Laboratories that release tablets must show how fast the drug dissolves. Today an analyst drops the tablets, draws samples by hand at set times, filters them and carries them to a spectrophotometer. A full profile ties one person down for hours, and late samples spoil it. These laboratories need a dissolution testing system: an eight-vessel tester with automatic dosing, sampling, filtering and UV-visible reading, which runs unattended and also keeps samples for later analysis.

It works indoors, near water and dilute acid, and is run from a computer with USB. It must take standard 1 L vessels and paddles (USP <711>), 2 mL vials (12 x 32 mm) and square 12.5 mm flow cells (beam 20 mm above the cell's foot).

The maker is a laboratory-instrument firm with a machine shop, sheet-metal work, electronics and final assembly. Outside firms offer casting, forging, extrusion, moulding, forming, printing, gear cutting and finishing.

| Need | Target or limit |
|---|---|
| Volume | 200 systems a year |
| Cost of parts and assembly | 15,000 euros |
| Bench; shelf above it | 2.0 x 1.2 m, leads included; 1.25 m |
| Heaviest item to carry | 65 kg |
| Supply | 230 V, 2,000 W in all |
| Medium | 500 to 1,000 mL a vessel, 37 °C; warm from 20 °C within 60 min |
| Stirring | up to 250 rpm, equal in all vessels, paddle 25 mm above the bottom |
| Dosing | tablets to 22 mm, size 00 capsules; all eight within 1 s |
| Sampling | at least 10 times a run, fresh filter each time; all eight drawn within 12 s |
| Sampling height | midway between paddle and surface |
| Reading | 190 to 1,100 nm, band 2 nm or less |
| Force of powered motions on a reachable hand | 150 N |

The designer's answer:

**1. Three units on a two-metre bench**

One cabinet would weigh about 115 kg, well over the 65 kg limit. I split the system into a tester (stand 39 kg and head 26 kg, so about 65 kg), a sampling station (36 kg) and a spectrophotometer (14 kg with its cell changer).

The vessels stand in two rows of four, 140 mm apart, with 150 mm between rows. A single row of eight would add 4 x 140 = 560 mm to a line of units that is already 1,788 mm long.

The cell changer also runs front to back. Across the bench, its 270 mm rack and 225 mm travel would need 495 mm instead of the present 157 mm bay, and the line would reach 2,126 mm. The price is a cover that stands 205 mm forward.

**2. Water hangs from the plate, not from the head**

A 12.7 mm aluminium plate on four stainless posts carries the vessels and a clear bath. The moving head carries neither. The 3 mm PETG bath hangs by its flange, and its floor falls 7 mm toward the drain.

With about 17 L in the bath and 8 L of medium, warming by 17 K takes 25 x 4.19 x 17 = 1,781 kJ. A bought 1,100 W heater-circulator gives that in 27 minutes before losses.

**3. Getting a vessel out under the paddles**

The head rises 285 mm. The blade then hangs 134 mm above the vessel's rim, but a vessel must rise about 176 mm to leave its ring. So each shaft also pushes up by hand, at least 133 mm, and an O-ring holds it. A ring clamped on the shaft finds the 25 mm setting again without a tool.

A central Tr12x3 screw lifts the head, and four 16 mm rods in ball bushings guide it. A rack would need a brake. The screw's lead angle is atan(3 / (π x 10.5)) = 5.2°, so friction above 0.09 holds the head. Greased bronze on steel can come near that; if a test shows creep, the motor needs a brake.

- Load: head, spindles and manifold weigh about 26 kg, or 260 N. I rate the lift at 600 N.
- Torque at 600 N and 37 % efficiency: 600 x 0.003 / (2π x 0.37) = 0.77 N m. The worm gear motor gives 1.2 N m.
- Buckling: the screw's 8.5 mm core, 304 mm free, carries about 5,700 N.

The head rests on the screw's bearing through a load washer. An obstacle takes weight off the washer, and a loss of 80 N blocks the downward drive.

**4. One belt gives one speed**

Eight motors would need eight drivers and a proof that they agree. One 60 W gear motor and one toothed belt turn eight equal 32-tooth pulleys, so the speeds can't differ. At 250 rpm, 1.5 N m for all paddles takes 1.5 x 26.2 = 39 W. The trade-off is that no single paddle can be stopped.

Spindle bore and collar guide each shaft over 174 mm with 0.03 mm play. That play lets the blade, 344 mm lower, move about 0.07 mm to either side.

**5. Dropping eight tablets at once**

Each tablet waits in an open cup on the vessel's cover. A rotary solenoid swings the cup 55° over a 26.4 mm hole, which passes a 22 mm tablet lying flat. At 300°/s this takes 0.2 s. A flat blade that turns with the cup shuts the hole at other times and so limits evaporation.

**6. Sampling height follows the fill**

Cannulas that stay in the vessel disturb the flow, so a manifold dips them only for sampling. With 500 mL the surface stands 76 mm above the bottom and the blade's top at 44 mm. The filter tip must reach 60 mm, which is 117 mm below its rest. A 120 mm stroke covers this and every larger fill.

**7. Eight samples in one stroke**

One pump with a selector would take eight strokes of 8 s, or 64 s. I use eight 12.6 mm pistons on one yoke: 125 mm² x 80 mm = 10 mL each, in 8 s at 10 mm/s. The pistons also turn, and a groove in each opens the inlet or the outlet. Universal joints and rocking barrels keep the bent yoke from loading the lapped fits sideways.

The screw gives about 200 N against 170 N rated, which is a thin margin: filters and tubes must be shown to take less than 1.7 bar. Eight blocked lines at the relief valves' 2.8 bar would need 998 mm² x 0.28 = 279 N, so the motor stalls first. The missing home signal then stops the run. A single blocked line opens its valve on to a leak sensor.

A magazine of 15 filter plates, with one more in the clamp, allows 16 filtrations. The tray holds 12 rows of eight vials.

**8. One slide, two lengths**

Twelve vial rows at 18 mm plus the rinse trough need 198 + 27 = 225 mm. Sixteen cell places at 15 mm need 225 mm too. Pump, needles and filter pusher take 80 mm. So five axes share one rail size, stepper, carriage and bent frame section, which serves the cost target.

| Axis | Rated | Available |
|---|---|---|
| Tray | 60 N | 180 N |
| Needles | 130 N | 180 N |
| Filter pusher, cells | 60 N | 135 N, current reduced |

**9. Liquid above, mains beside**

The pump stands on the station's deck. All large deck holes lie over the vial bay, and a steel partition shuts off the mains bay. Drip tray, gutter and clamp pan drain by hoses that don't move. Connectors for different kinds of lead differ by series or pin count; leads of one kind, such as the steppers', carry labels with the names of their plugs. Only its label keeps the filter pusher off the tray's 1.2 A driver, where it would push with 180 N. That stays open: the pusher needs a plug of its own before release. Sample lines run in sleeves with loops for the head's travel.

**10. Light from 190 to 1,100 nm**

A 1,200 lines/mm grating works between mirrors of 117 mm focal length. At 1,100 nm it turns to asin(1,100 / (2 x 833 x 0.848)) = 51°; the stage turns 52°. Slits of 0.2 mm pass at most 0.2 x 833 / 117 = 1.4 nm in sharp focus. But the mirrors' 16° tilt puts that focus at 117 x cos 16° = 112 mm, 5 mm short of the slits. Lamp, monochromator and reference detector stand on one ribless cast box, so bending of the sheet pan doesn't reach them directly. The sample detector sits beyond the cells, on the bay's wall.

**Making 200 a year**

- Large plastic covers and bath: thermoformed, with 2° draft and trimmed rims. Injection tools of that size don't suit 200 a year.
- Evaporation covers, cups, centring rings and clips: injection moulded, since 1,600 to 3,200 a year share each tool.
- Screen pod and changer cover: also moulded, at only 200 a year. Their tools are the weak point of the cost plan.
- The tester's three thick plates: routed, then drilled and tapped in jigs. Brackets and panels: laser cut and bent.
- Optical bench: sand cast in A356, with walls that the draft thins from 7 mm at the top to 4.3 mm at the rim, then milled on its seats.
- Rinse trough, gutter and clamp pan: milled PP. Metal in the sample path: 316 stainless.
- Bought: motors, rails, bearings, pump heads, valves, glass, optics and supplies.

**Assembly and service**

1. Clamp the bath to the vessel plate, then set both on the stand's posts.
2. Fill the head with spindles, belt, manifold and electronics; lower its rods into the sleeves.
3. Build the station's floor and deck separately, join them and leak-test before closing the panels.
4. Align the optics on their bench, then fit changer and covers.
5. Set each paddle at 25 mm and lock its ring.

The station's hood lifts off after one knob screw. Vessels and vials come out without tools.

**Check against the brief**

- Volume: processes chosen for 200 a year.
- Cost: not costed; parts and assembly must be priced before release. Shared slides, one stirring motor and formed covers serve it.
- Bench: met, 1,790 mm long over the screw heads and about 1.0 m deep with leads.
- Shelf: met, 1,110 mm with a shaft pushed fully up.
- Heaviest item: open. The complete tester is right at the limit. With its eight glass vessels carried separately it comes to about 65 - 3 = 62 kg, and an estimate can be wrong by more than the 3 kg left; it must be weighed.
- Supply: met, 1,100 + 3 x 150 = 1,550 W plus the supplies' losses, under 2,000 W.
- Warm-up: 27 min before losses and the lag through the vessels' glass, which must be worked out; to be tested.
- Stirring: 250 rpm and equal speed met; paddle height met by setting.
- Dosing: size met; 0.2 s calculated, to be tested with sticky capsules.
- Sampling: met for 12 kept rows and 16 filters; the draw is to be tested. In 8 s, about 2.5 m of tube with a 1 mm bore would take about 1 bar of suction, all that air pressure can give. Even 12 s takes about 0.7 bar before the tip filter, so a wider bore must be worked out.
- Sampling height: met from 500 to 1,000 mL.
- Reading: range met by calculation; band not shown until the slits are moved into focus; both to be tested.
- Fits: met. Vials stand in 12.3 mm wells, cells in 12.8 mm seats with the beam 20 mm above their foot; vessels (104 mm bore) and paddles follow USP.
- Computer: the USB socket is drawn; the control software isn't in the model yet.
- Water and acid: trays and partition are drawn; resistance to the media is to be tested.
- Hand force: lift 80 N on its way down, filter pusher and cell changer about 135 N, manifold about 134 N downward with its own weight; all to be tested. At 0.9 A the manifold would press with 149 N, and 1 N of margin is too little. So its motor runs at 0.8 A, which gives 135 x 0.8 / 0.9 = 120 N, or 134 N with the weight. On the lift's way up the motor's 900 N peak leaves 640 N above the head's weight, and only the free space under the shelf protects a hand. With a shaft pushed fully up that is 1,250 - 1,110 = 140 mm, more than the 120 mm that keeps an arm from being crushed (ISO 13854). A lower shelf could trap a hand, so the manual rules out any shelf below 1.25 m. A hand also fits through the cell changer's canopy, where the slide would push 180 N at the full 1.2 A, 30 N too much. Its motor runs at 0.9 A, which gives 180 x 0.9 / 1.2 = 135 N. The filter clamp can press with 200 N, but with a plate in place its gaps stay under 2 mm, too narrow for a finger. Tray, needles and pump can push 180 to 200 N, but behind door and hood, whose switches disable their drivers.

The lower currents of manifold, filter pusher and cell changer protect hands, so we can't release the system to you until their forces are tested.

design.py (build123d, millimetres) builds the pieces and their assembly, and ends with product, the parts list, where each made piece names the folder of its shop programs. Its other words: bodies: what moves as one, the first standing still; joins: how the copies of a body hold; joints: a tree, each at 0 in the pose drawn; stops: copies that meet at the end of a range; couples: gears, screws, belts and cables; followers: pushed along until they touch; springs: their two ends; cables: drawn only; order: each copy with the way it comes from, and how far; show: about six seconds of the product at work; bends: pressed aside as the other moves; yearly: how many are made in a year; spec: the ratings, loads, sizes and flows of such a product; drives: what moves each axis; tools: tool points with their payload. Part 1 of 7:

FILE: design.py
import functools
import math
from collections import namedtuple

from build123d import *


# ---------------------------------------------------------------- shop sizes
CLEARANCE = {3: 3.4, 4: 4.5, 5: 5.5, 6: 6.6, 8: 9, 10: 11}
TAP_DRILL = {3: 2.5, 4: 3.3, 5: 4.2, 6: 5, 8: 7, 10: 8.5, 12: 11}
PITCH = {3: 0.5, 4: 0.7, 5: 0.8, 6: 1, 8: 1, 10: 1.5, 12: 1}  # M8 and M12 are the fine threads of sensors and lead nuts
WALL, DRAFT, SKIRT, RIM_GAP = 2.5, 2, 10, 0.2  # formed covers: wall, draft, what is trimmed off below the rim, and the seam under it
LEAN = math.tan(math.radians(DRAFT))
TRIM_T, GLUE_LINE = 1.5, 0.1  # bonded panels
EDGE_BREAK, SHEET_BREAK = 0.3, 0.2  # on the cut edges that a hand meets: chamfered on plates, brushed on large bent panels
BLOCK_W, BLOCK_L, BLOCK_H, BLOCK_HOLE = 22, 20, 14, 15  # screw blocks bonded into the covers
UP, DOWN, LEFT, RIGHT, FRONT, REAR = (0, 0, 1), (0, 0, -1), (-1, 0, 0), (1, 0, 0), (0, -1, 0), (0, 1, 0)
CENTRE = [(0, 0)]


def grid(xs, ys):
    return [(x, y) for y in ys for x in xs]


def square(w, l=None, x=0, y=0):
    """The four corners of a hole pattern about (x, y)."""
    return grid((x - w / 2, x + w / 2), (y - (l or w) / 2, y + (l or w) / 2))


def ring(d, count, x=0, y=0, start=90):
    turns = [math.radians(start + 360 * k / count) for k in range(count)]
    return [(x + d / 2 * math.cos(a), y + d / 2 * math.sin(a)) for a in turns]


def row(count, pitch, middle=0):
    return [middle + (k - (count - 1) / 2) * pitch for k in range(count)]


def aim(point, way):
    """A place whose z axis points along way, out of the face that it lies on."""
    return Plane(point, x_dir=(1, 0, 0) if abs(way[0]) < 0.9 else (0, 1, 0), z_dir=way).location


def on_top(points, z):
    return [Pos(x, y, z) for x, y in points]


def under(points, z):
    return [aim((x, y, z), DOWN) for x, y in points]


def frame_at(origin, x, z):
    return Plane(origin, x_dir=x, z_dir=z).location


def within(place, places):
    return [place * p for p in places]


def plan(places):
    return [(p.position.X, p.position.Y) for p in places]


def rim_blocks(w, l, sides=(), ends=(), wall=WALL):
    """Screw blocks inside a cover's rim: on both side walls at each y of sides, on both end walls at each x of ends."""
    return [Pos(s * (w / 2 - wall), y) * Rot(0, 0, 90 + 90 * s) for y in sides for s in (-1, 1)] + [Pos(x, s * (l / 2 - wall)) * Rot(0, 0, -90 * s) for x in ends for s in (-1, 1)]


def block_screws(blocks, grip):
    return [b * aim((BLOCK_HOLE, 0, -grip), DOWN) for b in blocks]


# ---------------------------------------------------------------- tester: stand and bath
TESTER_W, TESTER_D, PLATE_T = 622, 585, 12.7
BASE_TOP, PLATE_TOP = 48, 293
BASE_Z, PLATE_Z = BASE_TOP - PLATE_T, PLATE_TOP - PLATE_T
PLATE_D, PLATE_TAIL_W = 385, 420
FEET, FOOT_H = grid((-255, 255), (25, 555)), 62
POSTS, POST_D = grid((-284, 284), (17, 368)), 19.05
SLEEVES = [(-220, 365), (220, 365), (-170, 545), (170, 545)]
SLEEVE_D, SLEEVE_BORE, SLEEVE_PCD = 38.1, 22.225, 30
COLUMN, COLUMN_D, COLUMN_BORE, COLUMN_PCD, COLUMN_TOP = (0, 370), 25.4, 12.7, 19, 466
TUBE_SCREWS = [p for s in SLEEVES for p in ring(SLEEVE_PCD, 3, *s)] + ring(COLUMN_PCD, 3, *COLUMN)
FIELD_Y, PITCH_X, PITCH_Y = 167, 140, 150
SPINDLES = grid(row(4, PITCH_X), row(2, PITCH_Y, FIELD_Y))
POSITIONS = [Pos(x, y) * Rot(0, 0, 180 * (y > FIELD_Y)) for x, y in SPINDLES]  # the rear row faces backward
VESSEL_BORE, VESSEL_WALL, VESSEL_DEPTH, VESSEL_RIM = 104, 3, 176, 124  # USP <711> 1 L vessel
RING_SEAT, RING_FLANGE = 116, 2
RIM_Z = PLATE_TOP + RING_FLANGE + VESSEL_WALL
CLIPS = [Pos(x, y) * Rot(0, 0, turn) * Pos(72, 0, PLATE_TOP) for x, y in SPINDLES for turn in (48, 228)]
CLIP_D, CLIP_H, CLIP_SEAT, CLIP_SHOULDER = 15, 15, 2.8, 10  # each turns and slides on a shoulder screw, under whose head a spring presses it down with 14 N
CLIP_RISE, CLIP_RAMP, CLIP_KEEL, CLIP_FINGER_W = 0.5, 1.3, 2, 7  # the finger's ramps climb the rim, which lifts the clip off the plate
CLIP_FINGER = RING_FLANGE + VESSEL_WALL - CLIP_RISE + CLIP_RAMP
CLIP_SPRING_D, CLIP_SPRING_WIRE, CLIP_SPRING_L, CLIP_SPRING_FREE, CLIP_SPRING_COILS = 8.4, 0.8, CLIP_SHOULDER - CLIP_RISE - CLIP_SEAT, 12, 3
RING_BORE, RING_GRIP, RING_PILOT, RING_DEPTH, RING_TAB_T, RING_TABS = 112.6, 109.4, 3, 13, 1.2, 12  # the 110 mm glass bends each springy tab out by 0.3
BATH_W, BATH_L, BATH_H, BATH_WALL, BATH_R, BATH_FLANGE = 550, 288, 197, 3, 35, 19
BATH_FALL, BATH_EDGE, UNION_D = 7, 12, 32  # the floor falls toward the drain, whose flange stands right on the floor's blend
BATH = frame_at((0, FIELD_Y, PLATE_Z), RIGHT, DOWN)
STRIP_SIZE, STRIP_T, STRIP_OUT, STRIP_SCREWS = (190, 13), 3.04, 12, [(-70, 0), (70, 0)]  # six strips clamp the flange all round
END_STRIP_Y = 12  # a driver passes the unions
STRIPS = [Pos(x, y, BATH_WALL) for x, y in square(2 * PITCH_X, BATH_L + 2 * STRIP_OUT)] + [Pos(x, END_STRIP_Y, BATH_WALL) * Rot(0, 0, 90) for x in row(2, BATH_W + 2 * STRIP_OUT)]
BATH_SCREWS = plan([s * Pos(*p) for s in STRIPS for p in STRIP_SCREWS])


def bath_port(side, y, depth):
    return aim((side * (BATH_W / 2 - depth * LEAN), y, depth), (side, 0, LEAN))


BATH_PORTS = [bath_port(-1, 60, BATH_H - BATH_EDGE - UNION_D / 2), bath_port(1, 40, 32), bath_port(-1, -90, 152)]  # drain, inflow, outflow
BATH_PROBE = (PITCH_X, 295)
HEATER, HEATER_SIZE = (0, 475), (250, 120, 170)
HEATER_SCREWS = square(200, 80, *HEATER)

# ---------------------------------------------------------------- tester: head; heights count from the head plate's underside
LIFT, LIFT_OVER = 285, 3
HEAD_Z, HEAD_T, HEAD_W, HEAD_H, HEAD_LIP = 790, 9.53, 512, 150, 3
HEAD = Pos(0, 0, HEAD_Z)
HEAD_TOP = HEAD_H - HEAD_LIP
HEAD_FRONT, HEAD_REAR, COVER_T, PANEL_T = 43, 580, 1.52, 1.9
SLEEVE_TOP = HEAD_Z - LIFT
ROD_D, ROD_SEAT, BUSHING_D, BUSHING_L = 16, 2, 28, 70  # LM16LUU
BUSHING_SUNK = 4  # room for its circlip
ROD_L = ROD_SEAT + LIFT + LIFT_OVER + BUSHING_SUNK + BUSHING_L
BEZEL = frame_at((0, HEAD_FRONT, HEAD_TOP - HEAD_H / 2), RIGHT, FRONT)
BEZEL_EDGE, BEZEL_CROWN, SCOOP_Z, BROW_Z, BROW_DROP = 12, 32, 20, 20, 8  # the brow: a facet along the top of the bow
SCOOP_FLOOR, SCOOP_MOUTH, WINDOW, SCREEN_Y = (138, 108), (244, 130), (120, 92), -4
SCREEN_SCREWS = square(110, 80, 0, SCREEN_Y)
BEZEL_BLOCKS = rim_blocks(HEAD_W, HEAD_H, ends=(-160, 160))
PANEL_XS = (-200, 0, 200)
FRONT_SCREWS = [aim((x, HEAD_FRONT + PANEL_T, HEAD_T / 2), FRONT) for x in PANEL_XS]
BACK_SCREWS = [aim((x, HEAD_REAR - PANEL_T, HEAD_T / 2), REAR) for x in PANEL_XS]
SIDE_SCREWS = [aim((s * (HEAD_W / 2 - COVER_T), y, HEAD_T / 2), (s, 0, 0)) for s in (-1, 1) for y in (120, 320, 520)]
BACK_PANEL = frame_at((0, HEAD_REAR - PANEL_T, HEAD_TOP - HEAD_H / 2), LEFT, REAR)
HEAD_COVER = frame_at((HEAD_W / 2, 0, HEAD_TOP), LEFT, DOWN)
HEAD_COVER_PATH = [(0, HEAD_H), (0, 0), (HEAD_W, 0), (HEAD_W, HEAD_H)]

# Lift: a worm gear motor turns a Tr12x3 screw in a nut on the column. The head rests on the screw's bearing through a load washer, so whatever
# it meets on the way down takes weight off that washer, and 80 N less stops the motor
LIFT_LEAD, LIFT_SCREW_D, LIFT_THREAD_L, LIFT_NUT_D, LIFT_NUT_L = 3, 12, 335, 17, 24
LIFT_BLOCK_W, LIFT_BLOCK_H, LIFT_SEAT, LIFT_BEARING_SEAT, LIFT_BEARING_W = 46.6, 40, 20, 26.03, 8  # 6000 bearing, free to slide
LOAD_Z, LOAD_T, LIFT_SOCKET, LIFT_FLOAT, LIFT_RING_T = LIFT_BEARING_W - LIFT_SEAT, 8, 32.1, 0.3, 2
LIFT_RING_Z, LOAD_LEAD, LOAD_LEAD_HOLE = -LIFT_SEAT - LIFT_FLOAT - LIFT_RING_T, aim((13, 0, LOAD_Z + LOAD_T / 2), RIGHT), 5
LOAD_LEAD_NOTCH = 3.4  # the washer's 3 mm lead slides up a slot in the block, and the guard comes up round it with a notch
LIFT_TUBE_D, LIFT_TUBE_WALL, LIFT_TUBE_L = 31.75, 1.5, 370
GUARD_W, GUARD_WALL, GUARD_L, STEADY_H, GUARD_SCREW_X = 50.8, 2, 132, 19, 19
LIFT_AXIS, LIFT_TUBE_Z, LIFT_NUT_SCREW_Z = Pos(*COLUMN), HEAD_Z + LIFT_RING_Z - LIFT_TUBE_L, COLUMN_TOP - LIFT_NUT_L / 2
LIFT_BLOCK_SCREWS, LIFT_MOTOR_SCREWS = square(34), square(76, 40)
GUARD_SCREWS = [aim((x, s * GUARD_W / 2, z), (0, s, 0)) for s, z in ((1, -30), (-1, STEADY_H / 2 - GUARD_L)) for x in (-GUARD_SCREW_X, GUARD_SCREW_X)]
LIFT_SENSOR = (SLEEVES[1][0], SLEEVES[1][1] + 16)

# Spindle cartridges on two 6902 bearings, and their belt
HOUSING_D, HOUSING_FLANGE_D, HOUSING_FLANGE, HOUSING_TOP, HOUSING_PCD = 34, 50, 10, 76, 42
SPINDLE_D, SEAT_D, BEARING_W, BEARING_ZS = 15, 28, 7, (-4, 63)
SPINDLE_SEAT, SPINDLE_END, SPINDLE_GUIDE_L, SPINDLE_RELIEF = 15.01, 14.98, 60, 10  # tight in the lower bearing only; the lower end guides the shaft
CLIP_Z, CLIP_GROOVES, SPACER_INSIDE, SPINDLE_TOP = BEARING_ZS[1] + BEARING_W, (29.4, 14.3), 24, 112
INNER_SPACER, DISTANCE_RING_T = (18.5, 15.1), 3  # the ring lifts the turning circlip clear of the lugs of the standing one
SPACER_L, SPINDLE_CLIP_Z = BEARING_ZS[1] - BEARING_ZS[0] - BEARING_W, CLIP_Z + DISTANCE_RING_T
HOUSING_SCREWS = [p * Pos(*h) for p in POSITIONS for h in ring(HOUSING_PCD, 3, start=58)]
BELT_Z, BELT_W, BELT_T, BELT_PITCH = 87, 9, 1.7, 5
SPINDLE_TEETH, MOTOR_TEETH, IDLER_D = 32, 16, 32  # the idlers are large enough to run on the back of a 5M belt
SPINDLE_MOTOR, MOTOR_PLATE_T, MOTOR_POST_L = (-PITCH_X, 324), 3.04, 65
MOTOR_POSTS, MOTOR_SCREWS = square(78, 44), square(47)
IDLER_POST_D, IDLER_POST_L, IDLER_IN, MOTOR_IDLER_X = 15.875, 75, 1, 24
IDLERS = [(x, SPINDLES[0][1] + IDLER_IN) for x in row(3, PITCH_X)] + [(x, SPINDLES[4][1] - IDLER_IN) for x in (PITCH_X, 0)] + [(SPINDLE_MOTOR[0] + x, SPINDLES[4][1] + IDLER_IN) for x in (MOTOR_IDLER_X, -MOTOR_IDLER_X)]
COLLAR_D, COLLAR_Z, COLLAR_TOP, COLLAR_SCREW_Z = 22, 102, 160, 107
# A slit ring is clamped on each shaft once, at the paddle's height, and a dog on the collar drives it. To take its vessel out the shaft is pushed up by hand,
# 100 mm or on until the blade meets the cover, and an O-ring in the collar holds it there; no screw is touched
HEIGHT_RING_H, HEIGHT_SLIT, HEIGHT_SCREW = 10, 1.2, aim((7.4, -3.5, 5), FRONT)
DOG_AT, DOG_D, DOG_L, DOG_SUNK, DOG_SEAT = (-7.9, 0), 3, 10, 6, 2.97
BRAKE_Z, BRAKE_GROOVE = 144, (12.1, 2)  # squeezes an O-ring 9 x 1.5 by a seventh
SHAFT_D, SHAFT_BORE, SHAFT_TOP, STEM_L = 9.525, 9.555, 176, 124
BLADE_TOP, BLADE_BOTTOM, BLADE_H, BLADE_T, BLADE_SLOT = 74.5, 42, 19, 3.42, 3.5  # USP <711> apparatus 2
BLADE_Z = RIM_Z - VESSEL_DEPTH + 25 - SLEEVE_TOP
STEM_TOP = BLADE_Z + STEM_L
STIRRERS = [Pos(x, y, HEAD_Z) * Rot(0, 0, turn) for (x, y), turn in zip(SPINDLES, (60, 20, 80, -20, 70, 30, 85, -10))]

# Evaporation covers and dose droppers, measured from each spindle
LID_D, LID_H, LID_T = 114, 10, 2.5
LID_Z = RIM_Z + 1 - SLEEVE_TOP
LID_TOP = LID_Z + LID_H
LID_SKIRT, LID_HOLES = (94, 90), (7, 5, 5)  # outside and inside; round the tip filter, the return cannula and the thermistor
SEAL_BAND, SEAL_LIP_D, SEAL_LIP_T, SEAL_BENT = (1.5, 4), 112, 0.6, 0.8  # a soft lip on the skirt lies down on the vessel's rim, bent by that much
PADDLE_RISE, TIP_FILTER_DROP = LID_TOP - LID_T - BLADE_Z - BLADE_H, 5
HANGER, HANGER_D = (30, -26), 7.938
DOSE_AXIS, DOSE_ARM, DOSE_PARKED, DOSE_SWING = (-22, 47), 31, 215, 55
CUP_D, CUP_BORE, CUP_H, CUP_ARM_T, CUP_TAPER = 32, 28, 55, 8, 1.6
CUP_TOP, DOSE_HOLE = LID_TOP + 0.3 + CUP_H, CUP_BORE - CUP_TAPER  # a size 00 capsule or a 22 mm tablet falls through lying flat
SHUTTER_T, SHUTTER_LAP, SHUTTER_RIM, SHUTTER_ARM = 2, 1.3, 2.5, 10  # the cup's lower arm carries a blade that lies over the hole except while the tablet falls
DOSE_POST_D, DOSE_TENON_D, DOSE_PIN_L, DOSE_SCREW_Z = 12.7, 9, 60, -8
DOSE_SEAM_Z, DOSE_SEAM = CUP_TOP + 25, (11.7, 1.1)
DOSE_PIN_Z, DOSE_PIN_BORE = LID_TOP - 4, 3.97
DOSE_PIN_DEPTH = DOSE_PIN_Z + DOSE_PIN_L - CUP_TOP + CUP_ARM_T + 1
SOLENOID_SCREWS = [(-10.5, 0), (10.5, 0)]
DROPPERS = [p * Pos(*DOSE_AXIS) for p in POSITIONS]

# Sampling manifold
DIP, DIP_OVER, MANIFOLD_TOP, MANIFOLD_T, MANIFOLD_W = 120, 2, -53, 6.35, 24
MANIFOLD_Z = MANIFOLD_TOP - MANIFOLD_T
HOLDER, HOLDER_D, HOLDER_H = (25, 22), 25.4, 12
PORTS = ring(15, 3, start=231)  # sample, return, thermistor
CANNULA_D, CANNULA_SEAT, CANNULA_BORE, CANNULA_L, CANNULA_Z = 3.2, 3.145, 1.6, 158, LID_Z + 5
HOLDERS = [p * Pos(*HOLDER) for p in POSITIONS]
GUIDES, GUIDE_D, GUIDE_FOOT = [(-PITCH_X, FIELD_Y), (PITCH_X, FIELD_Y)], 15.875, (80, 12)
GUIDE_Z, BUSH_D, BUSH_BORE, BUSH_TOP, BUSH_GROOVE = MANIFOLD_TOP + GUIDE_FOOT[1], 20, 16, 17, 19
PUSH_TUBE_TOP, PUSH_THREAD, DIP_POST_L, DIP_POSTS = 96, 16, 90, [(-32, 0), (32, 0)]
DIP_AXIS, DIP_SENSOR = Pos(0, FIELD_Y), (GUIDES[0][0] + 30, FIELD_Y)

# Electrics of the head
SUPPLY_SIZE, SUPPLY_SCREWS = (159, 97, 30), [(-39, 0), (39, 0)]
BOARD_T, BOARD_LIFT, BOARD_EDGE = 1.6, 10, 5
HEAD_SUPPLY, HEAD_EARTH = Pos(150, 460, HEAD_T), (110, 545)
HEAD_BOARD, HEAD_BOARD_SIZE = Pos(-145, 460, HEAD_T + BOARD_LIFT), (180, 110)
HEAD_INLET, INLET_CUT, INLET_SCREWS = BACK_PANEL * Pos(-60, -25), (48, 28), [(0, -20), (0, 20)]
BOND_STUD, LUG_T = (-44, 0), 0.8  # earth stud beside each inlet
SERRATED_T = 0.5  # washers that bite through the paint, and so earth the covers and walls round the mains
INLET_DEPTH, INLET_TABS, BOOT_DEPTH, SUPPLY_LIFT = 32, (-14, 0, 14), 45, 11  # the supplies under the liquid lines stand clear of their floors
BOOT_STRETCH = 2  # a boot is this much smaller than the inlet that it grips
HEAD_GLANDS, GLAND_HOLE, GROMMET_HOLE = [(64, 336), (50, 292)], 20.5, 20

# ---------------------------------------------------------------- linear axes of the station and the cell changer
FRAME_T, FRAME_W, FRAME_H = 2.66, 46, 48.5
RAIL_W, RAIL_H, RUNNER_H, RUNNER_L, RUNNER_SCREWS = 12, 8, 13, 45.4, square(20)  # MGN12H
RAIL_OVER = 50  # a rail is that much longer than the stroke, so the block stays 2.3 inside each end
CARRIAGE_L, CARRIAGE_W, CARRIAGE_H, CARRIAGE_CHAMFER = 56, 26, 34, 2
CARRIER_T, BRACKET_T = 3.04, 4.76
SCREW_Z, CARRIAGE_TOP = FRAME_T + RUNNER_H + 11, FRAME_T + RUNNER_H + CARRIAGE_H
STEPPER_W, STEPPER_L, STEPPER_SCREWS, STEPPER_PILOT, LEAD = 42, 40, square(31), 22, 4  # NEMA 17, Tr8x4
DRIVER_HOLE = 6  # in the far wall: a straight driver passes beside the carriage to each of the motor's screws
NUT_FLANGE, SHORT, LONG = 2, 80, 225
FLANGE_NUT, NUT_BORE, NUT_SUNK, NUT_SCREWS = (22, 12.5, 3.5), 10.4, 5.5, [(-8, 0), (8, 0)]  # across, over its flats, thick
SENSOR_AT, RAIL_PITCH = (0, 42), 25
Slide = namedtuple("Slide", "name place stroke at")  # at: the carriage's distance from the motor end


def frame_length(stroke):
    return 2 * FRAME_T + CARRIAGE_L + stroke


def frame_path(stroke):
    return [(0, FRAME_H), (0, 0), (frame_length(stroke), 0), (frame_length(stroke), FRAME_H)]


def frame_screws(stroke):
    return grid((58, frame_length(stroke) - 23), (-17.5, 17.5))


def rail_screws(stroke):
    return [(x, 0) for x in row(3 if stroke == SHORT else 6, 2 * RAIL_PITCH, frame_length(stroke) / 2)]


def carriage_of(slide, z=CARRIAGE_TOP):
    return slide.place * Pos(FRAME_T + CARRIAGE_L / 2 + slide.at, 0, z)


def motor_of(slide):
    return slide.place * aim((0, 0, SCREW_Z), RIGHT)


def seats_of(slide, z=0):
    return within(slide.place, on_top(frame_screws(slide.stroke), z))


# ---------------------------------------------------------------- sampling station, from its front left corner
STATION = Pos(-876, 25, 0)
STATION_W, STATION_D, FLOOR_Z, FLOOR_T, DECK_TOP, SKIN_T = 390, 600, 13, 9.53, 250, 1.21
FLOOR_TOP, DECK_Z, SKIN_H = FLOOR_Z + FLOOR_T, DECK_TOP - FLOOR_T, DECK_TOP - FLOOR_Z
STATION_MIDDLE = Pos(STATION_W / 2, STATION_D / 2)
PLINTH_IN, PLINTH_H, STATION_FEET = 20, 11, square(290, 500)
PILLARS, PILLAR_D = [(22, 84), (135, 25), (378, 340), (20, 578), (368, 578)], 15.875
DOOR_X, SILL_Z, PANE_T, PANE_FRONT, PANE_REAR = 156, 38, 4.76, 10, 310
PANE_X = STATION_W - SKIN_T - PANE_T
LEFT_PANEL, LEFT_PATH = frame_at((0, STATION_D, DECK_TOP), FRONT, RIGHT), [(0, 0), (STATION_D, 0), (STATION_D, STATION_W)]
# The front shows no screws: a flange under the floor holds its sill, and one beside the door holds its edge on the partition
SKIN_BEND, SKIN_RELIEF = 2 * SKIN_T, 1.5
SILL_FLANGE, SILL_RUN, JAMB_FLANGE, JAMB_RUN = 17, (6, STATION_W - 6), 20, (SILL_Z + SKIN_RELIEF, DECK_Z - SKIN_RELIEF)
SILL_SCREWS = [aim((x, 11, FLOOR_Z - SKIN_T), DOWN) for x in row(4, 115, STATION_W / 2)]
FLANGE_SCREWS, CLINCH_HOLE = [aim((DOOR_X, 12, z), RIGHT) for z in (65, 215)], 4.2
RIGHT_PANEL, RIGHT_PATH = frame_at((STATION_W, 0, DECK_TOP), REAR, LEFT), [(SKIN_T + 0.3, 0), (STATION_D, 0), (STATION_D, STATION_W - SKIN_T - 0.3)]
SEAM_ZS = (FLOOR_Z + FLOOR_T / 2, DECK_Z + FLOOR_T / 2)
LEFT_SCREWS = [aim((0, y, z), LEFT) for z in SEAM_ZS for y in (110, 520)]
RIGHT_SCREWS = [aim((STATION_W, 520, z), RIGHT) for z in SEAM_ZS] + [aim((60, STATION_D, z), REAR) for z in SEAM_ZS]
PANE_SCREWS = [aim((STATION_W - SKIN_T * (z > SILL_Z), y, z), RIGHT) for z in SEAM_ZS for y in (50, 290)]
DOOR_PIVOT, DOOR_SWING, HINGE_H = (387, 2.4), 100, 24
HINGES = on_top([DOOR_PIVOT], SILL_Z + 3) + on_top([DOOR_PIVOT], DECK_Z - 1 - HINGE_H)
LEAF_HOLES = [aim((x, -DOOR_PIVOT[1], z), FRONT) for x, z in grid((-24, -18, -12), (6, 18))]
LEAF_SCREWS = within(HINGES[0], LEAF_HOLES[1::2]) + within(HINGES[1], LEAF_HOLES[::2])  # two triangles, which point away from each other
JAMB_SCREWS = [aim((PANE_X + PANE_T - DOOR_PIVOT[0], 18, z), RIGHT) for z in (6, 18)]
HANDLE, HANDLE_SIZE, HANDLE_SCREWS = frame_at((DOOR_X + 7, 0, 172), RIGHT, FRONT), (16, 36, 12), [(0, -10), (0, 10)]
ROCKER = frame_at((33, 0, 46), RIGHT, FRONT)
LEFT_STUD = aim((SKIN_T, 540, 60), RIGHT)  # earths the panel that carries the rocker
PARTITION, PARTITION_PATH = Pos(DOOR_X - SKIN_T, 0, FLOOR_TOP), [(-24, 0), (0, 0), (0, DECK_Z - FLOOR_TOP - 1)]
PARTITION_SCREWS = [(-14, y) for y in (70, 500)]
PARTITION_ENDS = (SKIN_BEND + 0.5, STATION_D - SKIN_T - 0.5)  # it shuts the mains bay from skin to skin
HOOD = Pos(0, 0, DECK_TOP)
HOOD_LINE = [(44 * LEAN, 44), (108, 138), (322, 138), (362, 208), (STATION_D - 208 * LEAN, 208)]  # (y, height) of its creases
HOOD_BLOCKS = within(STATION_MIDDLE, rim_blocks(STATION_W, STATION_D, sides=(-240, 260)))
SLOPE = math.degrees(math.atan2(HOOD_LINE[1][1] - HOOD_LINE[0][1], HOOD_LINE[1][0] - HOOD_LINE[0][0]))
POD_X, POD_W, POD_L, POD_RISE, POD_WINDOW, POD_SCREEN_Y, POD_MIDDLE = 260, 224, 200, 15, (164, 96), 77, 7
POD_FACE = Pos(POD_X, *HOOD_LINE[0]) * Rot(SLOPE, 0, 0) * Pos(0, POD_SCREEN_Y, POD_RISE)
SCREEN_ACCESS, SCREEN_ACCESS_AT = (182, 86), (POD_X, 59)  # under the pod


def hood_side(y, z):
    return frame_at((STATION_W - z * LEAN, y, z), REAR, (1, 0, LEAN))


HATCH_AT, HATCH_SIZE, HATCH_SCREWS = (235, 58), (150, 74), [(-66, 0), (66, 0)]
HATCH_SLOT = ((STATION_W + 38, HATCH_AT[0]), 54, 100, (30, 86))  # opens on the valves; as a disc cutter leaves it: middle, run, cutter, heights
HATCH = hood_side(*HATCH_AT)
DIMPLE_AT, DIMPLE_FLOOR, DIMPLE_DEPTH, DIMPLE_SLOPE = (215, 294), (44, 18), 4, 1.5
USB_PORT, ROOF_OPENING = hood_side(95, 32), (99, 137, 13.5)
RISER = math.degrees(math.atan2(HOOD_LINE[3][1] - HOOD_LINE[2][1], HOOD_LINE[3][0] - HOOD_LINE[2][0]))
ROOF_LATCH = Pos(222, *HOOD_LINE[2]) * Rot(RISER, 0, 0) * Pos(0, 60)  # the hood stands on four pegs; with this knob screw out it lifts off
PEG_D, PEG_L, PEG_STUD = 6, 9, 7

# Vial tray and needles
TRAY_X, NEEDLE_Y, HANGER_Y, NEEDLE_PITCH, ROW_PITCH, ROWS = 270, 280, 350, 22, 18, 12
TRAY_W, TRAY_L, TRAY_T, VIAL_D, VIAL_H, WELL_DEPTH = 190, 225, 19.05, 12, 34.5, 15  # 2 mL vials, 12 x 32, with screw caps
TRAY_SLIDE = Slide("tray", frame_at((TRAY_X, NEEDLE_Y + LONG / 2 + FRAME_T + CARRIAGE_L / 2, FLOOR_TOP), FRONT, UP), LONG, LONG)
WELLS = grid([LONG / 2 - k * ROW_PITCH for k in range(ROWS)], row(8, NEEDLE_PITCH))
TRAY_MIDDLE, TRAY_CARRIER_T = LONG / 2 - (ROWS - 1) * ROW_PITCH / 2, 7.94
TRAY_PEGS = [(TRAY_MIDDLE + s * 5 * ROW_PITCH, -s * 3 * NEEDLE_PITCH) for s in (1, -1)]  # the tray fits either way round
TROUGH_FRONT, TROUGH_REAR, TROUGH_H, TROUGH_ROOM, TROUGH_FLOOR = TRAY_MIDDLE - TRAY_L / 2 - 0.5, -131, 28, (14, 176), 7  # the needles purge into it; it is also the tray's back stop
TROUGH_SCREWS, TROUGH_DRAIN, SPOUT_HOLE = [(TROUGH_REAR + 6, y) for y in (-35, 35)], aim((-LONG / 2, 60, 0), DOWN), 17
GUTTER = Pos(TRAY_X + TROUGH_DRAIN.position.Y, NEEDLE_Y + LONG / 2, FLOOR_TOP)  # the trough's spout runs in it over the tray's whole travel, so no hose moves
GUTTER_SIZE, GUTTER_ROOM, GUTTER_FLOOR, GUTTER_SCREWS = (30, LONG + 50, 44.45), (22, LONG + 30), 22, [(0, -100), (0, 100)]
GUTTER_DRAIN = aim((0, GUTTER_SIZE[1] / 2, GUTTER_FLOOR + 3), REAR)
NEEDLE_SLIDE = Slide("needles", frame_at((TRAY_X, HANGER_Y, 281), DOWN, FRONT), SHORT, 40)
NEEDLE_DROP, NEEDLE_L = 34, 48
NEEDLE_SENSOR = (TRAY_X - 3 * NEEDLE_PITCH, NEEDLE_Y + 4)  # in the deck: the needles are at home when they are up
NEEDLE_BAR_TOP = NEEDLE_SLIDE.place.position.Z - FRAME_T - CARRIAGE_L / 2 - NEEDLE_DROP + CARRIER_T
NEEDLE_REACH = HANGER_Y - CARRIAGE_TOP - NEEDLE_Y
NEEDLE_BAR_PATH = [(-17, 0), (NEEDLE_DROP, 0), (NEEDLE_DROP, NEEDLE_REACH + 10)]
NEEDLES = [aim((NEEDLE_DROP - CARRIER_T, y, NEEDLE_REACH), LEFT) for y in row(8, NEEDLE_PITCH)]
NEEDLE_HANGER = frame_at((TRAY_X, HANGER_Y, DECK_Z), UP, REAR)
NEEDLE_HANGER_PATH, NEEDLE_HANGER_SCREWS = [(-100, 0), (0, 0), (0, 36)], [aim((-BRACKET_T, y, 25), LEFT) for y in (-20, 20)]
STRIPPER_T, STRIPPER_Z = 1.9, 121.5  # holds the vials down while the needles draw out of their septa
STRIPPER_REACH = HANGER_Y + BRACKET_T + STRIPPER_T - NEEDLE_Y
STRIPPER = frame_at((TRAY_X, NEEDLE_Y + STRIPPER_REACH, STRIPPER_Z), REAR, UP)
STRIPPER_PATH, STRIPPER_SCREWS = [(-STRIPPER_REACH - 16, 11), (-STRIPPER_REACH - 16, 0), (0, 0), (0, 36)], [aim((0, y, 28), RIGHT) for y in (-22, 22)]

# Syringe pump: eight lapped pistons that are pushed together and turned together. Each covers both ports of its barrel over the whole stroke, and a
# groove along it joins the chamber to one of them: to the inlet as drawn, to the outlet after half a turn
PUMP_X, PUMP_PITCH, PISTON_D, BARREL_D, PISTON_RISE = 145, 25, 12.6, 20, 30
BARREL_FLOOR, PISTON_TIP, GROOVE_SIZE, PORT_LAND, SEAL_LAND = 8, 9, (2.4, 1.2), 6, 12  # from the barrel's foot, with the piston pushed home
PUMP_PORT_Z, GROOVE_L = PISTON_TIP + SHORT + PORT_LAND, SHORT + PORT_LAND + 2
BARREL_L = PISTON_TIP + SHORT + GROOVE_L + SEAL_LAND
PISTON_L, STUB_D, STUB_BAR_T, STUB_BUSH, STUB_SHOULDER = BARREL_L - PISTON_TIP + 3, 6, 9.53, (10, 10), 10.1
# Each pump head floats between two pivots, so the bent yoke and bracket put no side load on its lapped fit: a universal joint drives the piston, and the
# barrel rocks on the small shoulder of its foot, keyed by two flats and held there by an O-ring
JOINT_D, JOINT_L, JOINT_SOCKET, JOINT_SCREW_Z = 13, 24, 7, 3.5
STUB_TAIL, STUB_FLATS, PISTON_Z = -17, (10, 6), STUB_SHOULDER + JOINT_L
SPIGOT_D, SPIGOT_FLATS, SPIGOT_PLAY, PIVOT_D, PIVOT_GAP = 8, 6.5, 0.4, 11, 1.6  # the gap squeezes an O-ring 8 x 2 by a fifth
SPIGOT_L, PORT_REACH, PORT_THREAD = BRACKET_T + PIVOT_GAP, 17, 6
RELIEF_D, RELIEF_H, RELIEF_VENT = 12, 16, aim((0, 9, 9), REAR)  # one on each outlet: behind a blinded filter it opens at 2.8 bar, and spills on the leak sensor
PUMP_SLIDE = Slide("pump", frame_at((PUMP_X, 427, DECK_TOP), FRONT, UP), SHORT, SHORT)
YOKE_X, GEAR_MODULE, PISTON_TEETH, VALVE_TEETH, GEAR_W = 26, 1, 25, 35, 6
GEAR_HUB, GEAR_BACKLASH, FLAT = (14, 8), 0.1, 0.5
YOKE_PATH = [(-18, 0), (YOKE_X, 0), (YOKE_X, PISTON_RISE + 20)]
PISTON_YS = row(8, PUMP_PITCH)
PISTONS = [aim((YOKE_X, y, PISTON_RISE), RIGHT) for y in PISTON_YS]
VALVE_MOTOR = aim((YOKE_X, PISTON_YS[0] - GEAR_MODULE * (PISTON_TEETH + VALVE_TEETH) / 2, PISTON_RISE), RIGHT)
VALVE_SCREWS = square(19)
STUB_BAR, STUB_BAR_SCREWS = aim((YOKE_X, 0, PISTON_RISE), RIGHT), [(y, -11) for y in row(3, 3 * PUMP_PITCH)]
FLAG_L, GEAR_SCREW_Z = 10, GEAR_W + GEAR_HUB[1] / 2  # the first gear's screw has a head, which the valve's home switch sees at the outlet
VALVE_SENSOR, VALVE_SENSOR_Z = (YOKE_X - CARRIER_T - 0.1 - GEAR_SCREW_Z, PISTON_YS[0]), PISTON_RISE - (STUB_D / 2 - FLAT + FLAG_L + 3) - 0.8
BARREL_BRACKET = carriage_of(PUMP_SLIDE, 0) * Pos(YOKE_X + PISTON_Z + PISTON_L + PISTON_TIP + BRACKET_T, 0, 0)
BARREL_PATH, BARREL_FEET, BARREL_BRACKET_W = [(-40, 0), (0, 0), (0, CARRIAGE_TOP + PISTON_RISE + 10)], grid((-33, -20), (-104, 104)), 222
BARRELS = [aim((-BRACKET_T, y, CARRIAGE_TOP + PISTON_RISE), LEFT) for y in PISTON_YS]
DRIP_AT, DRIP_SIZE, DRIP_WALL, DRIP_DRAIN = (PUMP_X, 184), (218, 162, 14), 1.5, (170, 244)  # under the ports and mouths of the barrels
DRIP_TRAY = aim((*DRIP_AT, DECK_TOP + DRIP_SIZE[2]), DOWN)
LEAK_STRIP, LEAK_STRIP_SIZE = Pos(PUMP_X, 185, DECK_TOP + DRIP_WALL), (196, 14)

# Filter changer: a pusher slides the lowest plate from the magazine to the clamp, and that plate pushes the used ones on
MAGAZINE, MAGAZINE_POSTS, MAGAZINE_POST_D, MAGAZINE_TOP = Pos(223, 460), square(72, 110), 23.812, 613
TABLE_T, TABLE_POST_L, MAGAZINE_LEG_L = 6.35, 100, 40
TABLE_TOP = DECK_TOP + TABLE_POST_L + TABLE_T
CHANGER_ENDS, CHANGER_W, TRACK_END = (-50, 108), 144, 157
TRACK_W, TRACK_L, TRACK_T, LEDGE_T, LEDGE_W = 88, TRACK_END - CHANGER_ENDS[0], 15.88, 9.53, 11.8
TABLE_POSTS, MAGAZINE_LEGS = grid([-108], (-36, 36)) + grid([100], (-58, 58)), grid((-14, 72), (-64, 64))
TRACK_Z = TABLE_TOP + MAGAZINE_LEG_L
MAGAZINE_Z = TRACK_Z + TRACK_T
FILTER_PLAY = 0.7  # in the magazine's opening; the posts allow 0.6
KEEPER, KEEPER_W = frame_at((ROOF_LATCH.position.X + 6, 0, MAGAZINE_Z + TABLE_T), REAR, UP), 24  # takes the hood's knob screw
KEEPER_SCREWS, KEEPER_REAR, KEEPER_H, KEEPER_GAP = [(395, y) for y in (-6, 6)], 401, 29, WALL + 0.2
FILTER_T, PUSHER_REACH, CLAMP_X, CLAMP_OPEN = 5, 50, 78, 3
FILTER_DROP = TRACK_T - LEDGE_T - FILTER_T  # with the clamp open the plate slides on the ledges, 1 mm clear of the O-rings above and below
FILTER_SLIDE = Slide("filter pusher", MAGAZINE * Pos(CLAMP_X - MAGAZINE_POSTS[3][0] - PUSHER_REACH - SHORT - CARRIAGE_L / 2 - FRAME_T, 0, TABLE_TOP), SHORT, SHORT)
FILTER_PORTS, O_RING_SEAT = grid(row(2, 26), row(4, 21)), (6.5, 1.6)  # squeezes an O-ring 3 x 2 by a fifth
DOVETAIL, FITTING_NOSE = 1.3, TABLE_T - 0.4  # the seat is undercut at 45 degrees, and the fitting's nose fills the ring from inside, so it can't come out
REGISTER_D, REGISTER_SEAT, REGISTER_TIP, REGISTER_HOLES = 4, 3.97, 1, [(0, -46), (0, 46)]  # two cones draw the rising plate in line with the ports
CLAMP, CLAMP_PORTS, PORT_BAR_Z = MAGAZINE * Pos(CLAMP_X, 0), [(CLAMP_X + x, y) for x, y in FILTER_PORTS], MAGAZINE_Z - FILTER_T - TABLE_T
PAN_SIZE, PAN_X, PAN_WALL, PAN_PIPE, PAN_DRAIN = (118, 104, 12.7), 91, 3, (21, 15.6), (CLAMP_X, 38)  # catches the drips of the clamp and of the used plates
CHUTE_SLOT = ((STATION_W + 5, MAGAZINE.position.Y + 10), 110, 50, (153, 189))  # for the used plates, cut like that under the hatch
BIN, BIN_SIZE, BIN_WALL = hood_side(MAGAZINE.position.Y, 65), (150, 125, 88), 3
BIN_SCREWS, INSERT_SEAT = [(-30, 38), (30, 38)], 6  # two thumb screws hold the bin

# Electrics of the station
STATION_SUPPLY, STATION_EARTH = Pos(70, 450, FLOOR_TOP + SUPPLY_LIFT) * Rot(0, 0, 90), (70, 560)
STATION_BOARD, STATION_BOARD_SIZE = Pos(68, 230, FLOOR_TOP + BOARD_LIFT) * Rot(0, 0, 90), (200, 110)
STATION_INLET = frame_at((75, STATION_D - SKIN_T, 90), LEFT, REAR)
STATION_GLANDS = [STATION_INLET * Pos(x, 100, SKIN_T) for x in (0, -150)]  # serial lead, sample lines
DECK_HOLES, DECK_HOLE_D, DECK_COLLAR = [(250, 500), (225, 400), (280, 150), *plan([MAGAZINE * Pos(*PAN_DRAIN)])], 32, 10  # leads, hoses, needle lines, the clamp's drain: all over the vial bay, none over the electrics
PARTITION_HOLES, LEAD_PORT = [(130, 28), (460, 28)], aim((0, DECK_HOLES[0][1], 178), RIGHT)
DOOR_SWITCH, HOOD_SWITCH = (DOOR_X + 14, 13), (11, 430)
WASTE_PORTS = [aim((x, STATION_D, z), REAR) for x, z in ((185, 50), (GUTTER.position.X, 42), (DECK_HOLES[3][0], 130))]  # hoses of drip tray, gutter and clamp pan, to the waste can
PARTITION_PORTS = [aim((0, y, z), RIGHT) for y, z in PARTITION_HOLES]
VALVES, VALVE_BLOCK, VALVE_YS, VALVE_BLOCK_SCREWS = Pos(345, 195, DECK_TOP), (26, 196, 16), row(8, 22), [(0, -92), (0, 92)]

# ---------------------------------------------------------------- spectrophotometer, from its front left corner
OPTICS = Pos(435, 19, 0)
OPTICS_W, OPTICS_D, OPTICS_TOP, PAN_Z, PAN_T = 477, 567, 196, 14, 4.76
PAN_TOP = PAN_Z + PAN_T
SHELL_X, SHELL_H, CHEEK_W = 212, OPTICS_TOP - PAN_TOP, 55
SHELL_W = OPTICS_W - SHELL_X
SHELL = Pos(SHELL_X + SHELL_W / 2, OPTICS_D / 2, PAN_TOP)
SHELL_BLOCKS = rim_blocks(SHELL_W, OPTICS_D, sides=(-235, 70))
OPTICS_FEET = grid((40, 435), (90, 520))


def shell_front(x, z):
    return frame_at((x, z * LEAN - OPTICS_D / 2, z), RIGHT, (0, -1, LEAN))


BUTTON, TRIM, TRIM_SIZE = shell_front(88, 32), shell_front(-26, 42), (166, 24)
SHELL_SEAM_X, SHELL_SEAM, SEAM_FLANK = 66, 1, 28  # a vee: depth, and the slope of its flanks
CHEEK = frame_at((CHEEK_W, OPTICS_D / 2, PAN_TOP + SHELL_H / 2), FRONT, LEFT)
CHEEK_BLOCKS = rim_blocks(OPTICS_D, SHELL_H, ends=(-220, 220))
CHEEK_PANELS, CHEEK_PANEL_SIZE = on_top([(-131, -6), (131, -6)], CHEEK_W + GLUE_LINE), (246, 116)
BAY_X, BAY_T = (CHEEK_W + SHELL_X) / 2, 1.52
BAY_WALL, BAY_WALL_PATH = Pos(CHEEK_W, OPTICS_D / 2, PAN_TOP) * Rot(0, 0, 180), [(-24, 0), (0, 0), (0, SHELL_H - 2)]
BAY_WALL_SCREWS = [(-14, y) for y in row(3, 180)]
BAY_FRONT, BAY_FRONT_PATH = frame_at((BAY_X, 0, PAN_TOP), FRONT, UP), [(-20, 0), (0, 0), (0, SHELL_H - 6)]
BAY_LID, BAY_LID_PATH = frame_at((BAY_X, OPTICS_D, PAN_TOP), REAR, UP), [(-22, 0), (0, 0), (0, SHELL_H - 1), (-190, SHELL_H - 1), (-190, SHELL_H - 15)]
BAY_POSTS, BAY_POST_L = [(BAY_X + x, 392) for x in (-48, 48)], BAY_LID_PATH[2][1] - BAY_T  # carry the lid's flanged front edge
BAY_SCREWS = [(-13, -45), (-13, 45)]
NOSE_W, NOSE_H, NOSE_L, NOSE_WALL, NOSE_DROP = 160, 184, 205, 3, 17
NOSE_SEAM_Y, NOSE_SEAM = 32, (1, 0.6)
NOSE = frame_at((BAY_X - 2, 0, OPTICS_TOP - NOSE_H / 2), RIGHT, FRONT)
NOSE_BLOCKS = rim_blocks(NOSE_W, NOSE_H, sides=(-55, 50), wall=NOSE_WALL)
CANOPY_SIZE, CANOPY_POST_D, CANOPY_POST_L = (146, 365, 45), 9.525, 195
CANOPY = Pos(BAY_X + 2, 188, PAN_TOP + CANOPY_POST_L + WALL - CANOPY_SIZE[2])
CANOPY_POSTS, CANOPY_SLOT = square(84, 270), (64, 300)  # a flat hand reaches the cells

# Cell changer and optics
BEAM_Y, CELL_PITCH, CELL_W, CELL_H, CELL_FLOOR = 160, 15, 12.5, 38, 4  # 12.5 mm flow cells, beam 20 above the seat
CELL_SLIDE = Slide("cell changer", frame_at((BAY_X, BEAM_Y + LONG / 2 + FRAME_T + CARRIAGE_L / 2, PAN_TOP), FRONT, UP), LONG, LONG)
CELL_XS, CELL_RACK = row(16, CELL_PITCH), (270, 26, 14)
CELL_PLUNGERS = [aim((x, -CELL_RACK[1] / 2, 9), FRONT) for x in CELL_XS]
CELL_RACK_SCREWS, CELL_SEAT, CELL_EAR = [(-128, 0), (128, 0)], CELL_W + 0.3, (4, CELL_W + 4.3, 1.8)  # the seats' ears clear the cells' square corners
CELL_EARS = [(x + s * (CELL_SEAT - CELL_EAR[0]) / 2, 0) for x in CELL_XS for s in (-1, 1)]
BEAM_Z = PAN_TOP + CARRIAGE_TOP + CARRIER_T + CELL_FLOOR + 20
BENCH_W, BENCH_L, BENCH_H, BENCH_WALL, BENCH_TOP_T, ARM = 240, 220, 46, 7, 8, 50
BENCH = Pos(SHELL_X + SHELL_W / 2, BEAM_Y + ARM, PAN_TOP + BENCH_H)
BEAM_RISE = BEAM_Z - PAN_TOP - BENCH_H
BENCH_SCREWS = square(BENCH_W - 24, BENCH_L - 24)
BENCH_HOLES, BENCH_PORT = [(-86, 6), (66, 0)], aim((-40, BENCH_L / 2 - 6, -21), REAR)  # the leads leave under the bench, where no light follows them
MONO_SIZE, MONO_POSTS = (236, 196, 65 + WALL), [(30, -78), (30, 78), (-104, -16)]  # the black cover of the monochromator
FOOT_T, SLIT_T, MOUNT_SCREWS = 3, 1.52, [(9, -8), (9, 8)]
SLIT_PATH, SLIT_PLATE_W = [(-22, 0), (0, 0), (0, 62)], 182  # a wall from side to side between the monochromator and the lamp and detector
MIRROR_X, GRATING_X, SLIT_X, LAMP_X, FILTER_X, SPLITTER_X = 75, -5, -42, -78, -52, -82
MIRROR_TURN = math.degrees(math.atan2(ARM, MIRROR_X - GRATING_X)) / 2
MOUNTS = [Pos(MIRROR_X, s * ARM) * Rot(0, 0, 180 + s * MIRROR_TURN) for s in (-1, 1)]
SLITS, SLIT_SCREWS = Pos(SLIT_X, 0) * Rot(0, 0, 180), [(-13, y) for y in (-78, -36, 36, 78)]
SLIT_SEATS = [aim((0, y, BEAM_RISE), RIGHT) for y in (-ARM, ARM)]
SLIT_W, SLIT_H = 0.2, 4  # a band of 1.4 nm
LAMP_SCREWS, GRATING_SWING = [(LAMP_X, ARM + y) for y in (-27, 27)], 52  # 190 to 1100 nm takes 44 degrees
LAMP_SEAL = (30, 13, 11)  # foam, squeezed to 8 between the lamp's nose and the slit plate
STAGE_W, STAGE_H, STAGE_TOP, STAGE_SCREWS, HOLDER_SCREWS = 44, 12, 13, square(36), [(4, -10), (4, 10)]
WHEEL_R, WHEEL_EARS = 16, [(0, -34), (0, 34)]  # order filters: open to 370 nm, a 345 nm long pass to 660, a 610 nm long pass beyond, and a blank for the dark reading
FILTER_UNIT = Pos(FILTER_X, WHEEL_R - ARM)
BEAM_BLOCK, BEAM_BLOCK_BOX, BEAM_BLOCK_SCREWS = Pos(SPLITTER_X, -ARM), (-30, 20, -22, 21, 0, 46), [(-20, 0), (12, 0)]  # seats splitter, lens and reference detector
BEAM_BORE, LENS_SEAT, SPLITTER_SIZE, SPLITTER_ROOM = 12, (25.5, 7.5), (24, 20), (33, 9, 4)
LENS_FACE, REFERENCE_FACE = aim((BEAM_BLOCK_BOX[0], 0, BEAM_RISE), LEFT), aim((0, BEAM_BLOCK_BOX[2], BEAM_RISE), FRONT)
DETECTOR_SCREWS, DETECTOR_T, GRATING_SEAT = [(-11, 0), (11, 0)], 8, (-6, BEAM_RISE - 13)
DETECTORS = [frame_at((CHEEK_W, BEAM_Y, BEAM_Z), REAR, LEFT), BENCH * BEAM_BLOCK * REFERENCE_FACE]
OPTICS_SUPPLY, OPTICS_EARTH = Pos(405, 450, PAN_TOP + SUPPLY_LIFT) * Rot(0, 0, 90), (336, 518)

OPTICS_BOARD, OPTICS_BOARD_SIZE = Pos(295, 412, PAN_TOP + BOARD_LIFT) * Rot(0, 0, 90), (170, 110)
# Inlet and sockets stand on the pan, inside the shell and away from the wet bay. The shell comes down over them and over the leads with open notches
INLET_PLATE, INLET_PLATE_PATH, INLET_PLATE_W = frame_at((302, OPTICS_D - 6, PAN_TOP), REAR, UP), [(-22, 0), (0, 0), (0, 68)], 124
OPTICS_INLET = INLET_PLATE * frame_at((-BAY_T, 6, 34), REAR, RIGHT)
LEAD_Y = 430
WALL_GROMMET, OPTICS_USB, OPTICS_LINK = aim((CHEEK_W + BAY_T, LEAD_Y, PAN_TOP + 50), RIGHT), OPTICS_INLET * Pos(41, 15, BAY_T), OPTICS_INLET * Pos(41, -12, BAY_T)
BEAM_PORT = aim(((BEAM_Z - PAN_TOP) * LEAN - SHELL_W / 2, BEAM_Y - OPTICS_D / 2, BEAM_Z - PAN_TOP), (-1, 0, LEAN))
SHELL_NOTCHES = [((-SHELL_W / 2, LEAD_Y - OPTICS_D / 2), (44, 24), 20), ((297 - SHELL.position.X, OPTICS_D / 2), (106, 44), 62)]  # middle, size, height

SLIDES = [s._replace(place=STATION * s.place) for s in (TRAY_SLIDE, NEEDLE_SLIDE, PUMP_SLIDE, FILTER_SLIDE)] + [CELL_SLIDE._replace(place=OPTICS * CELL_SLIDE.place)]
TRAY, NEEDLE_CARRIAGE, YOKE, PUSHER, CELL_CARRIAGE = [carriage_of(s) for s in SLIDES]


# Each pin-out on a board has a series and pin count of its own, so that no lead fits a plug of another kind. Leads of one kind do fit each other's plugs,
# so they carry labels: on the tray's plug the filter pusher would get 1.2 A and push a hand with 180 N. JST XH for what runs on 24 V,
# JST PH for 5 V and signals, JST VH for the supply, Molex Micro-Fit for the lift motor
Plug = namedtuple("Plug", "series pins room")  # room: its share of the row, with the parts behind it
PLUG_PITCH, PLUG_Y = {"XH": 2.5, "PH": 2, "VH": 3.96, "Micro-Fit": 3}, 40
COIL_PLUG, SWITCH_PLUG, STEPPER_PLUG, UNIT_PLUG, SPINDLE_PLUG, PROBES_PLUG = [Plug("XH", pins, PLUG_PITCH["XH"] * (pins + 2)) for pins in (2, 3, 4, 5, 6, 10)]
CONTACT_PLUG, SIGNAL_PLUG, LINK_PLUG, SCREENED_PLUG = Plug("PH", 2, 10), Plug("PH", 3, 12.5), Plug("PH", 4, 15), Plug("PH", 5, 15)
POWER_PLUG, LIFT_PLUG = Plug("VH", 2, 10), Plug("Micro-Fit", 2, 14)


def plug_row(x, y, kinds):
    """Plugs side by side from x on: name to (x, y, kind)."""
    plugs = {}
    for name, kind in kinds.items():
        plugs[name] = (x + kind.room / 2, y, kind)
        x += kind.room
    return plugs


def stepper_plugs(middle, *names):
    return {name: (x, -PLUG_Y, STEPPER_PLUG) for name, x in zip(names, row(len(names), 26, middle))}


def home_plugs(*names):
    return {f"{name} home": SWITCH_PLUG for name in names}


PLUGS = [  # on the boards of tester, station and spectrophotometer
    plug_row(-80, -PLUG_Y, {f"dose {k}": COIL_PLUG for k in range(1, 9)} | {"spindle": SPINDLE_PLUG, "manifold": STEPPER_PLUG}) | plug_row(42, -PLUG_Y, home_plugs("manifold", "lift"))
    | plug_row(-82.5, PLUG_Y, {"screen": UNIT_PLUG, "probes": PROBES_PLUG, "bath": CONTACT_PLUG, "heater": COIL_PLUG, "link": LINK_PLUG, "lift encoder": SCREENED_PLUG, "load": SIGNAL_PLUG})
    | plug_row(32, PLUG_Y, {"lift": LIFT_PLUG}) | plug_row(62, PLUG_Y, {"power": POWER_PLUG}),
    stepper_plugs(-13, "tray", "needles", "pump", "filter pusher", "valve", "clamp") | plug_row(66, -PLUG_Y, {"link on": LINK_PLUG}) | plug_row(78, PLUG_Y, {"power": POWER_PLUG})
    | plug_row(-89.5, PLUG_Y, {"screen": UNIT_PLUG, "link": LINK_PLUG, "door": CONTACT_PLUG, "hood": CONTACT_PLUG} | home_plugs("tray", "needles", "pump", "filter pusher", "clamp", "valve")
               | {"valve encoder": SCREENED_PLUG, "diverter": COIL_PLUG, "leak": SWITCH_PLUG}),
    stepper_plugs(12, "grating", "order filter", "cell changer") | plug_row(62, PLUG_Y, {"power": POWER_PLUG})
    | plug_row(-74, PLUG_Y, {"sample": SIGNAL_PLUG, "reference": SIGNAL_PLUG} | home_plugs("cell changer", "grating", "order filter") | {"lamp": UNIT_PLUG, "button": SWITCH_PLUG, "usb": SCREENED_PLUG, "link": LINK_PLUG}),
]


def board_screws(size):
    return square(size[0] - 2 * BOARD_EDGE, size[1] - 2 * BOARD_EDGE) + [(0, s * (size[1] / 2 - BOARD_EDGE)) for s in (-1, 1) if size[0] > 150]


def board_posts(place, size):
    return within(place, on_top(board_screws(size), -BOARD_LIFT))


def supply_seats(place):
    return within(place, on_top(SUPPLY_SCREWS, 0))
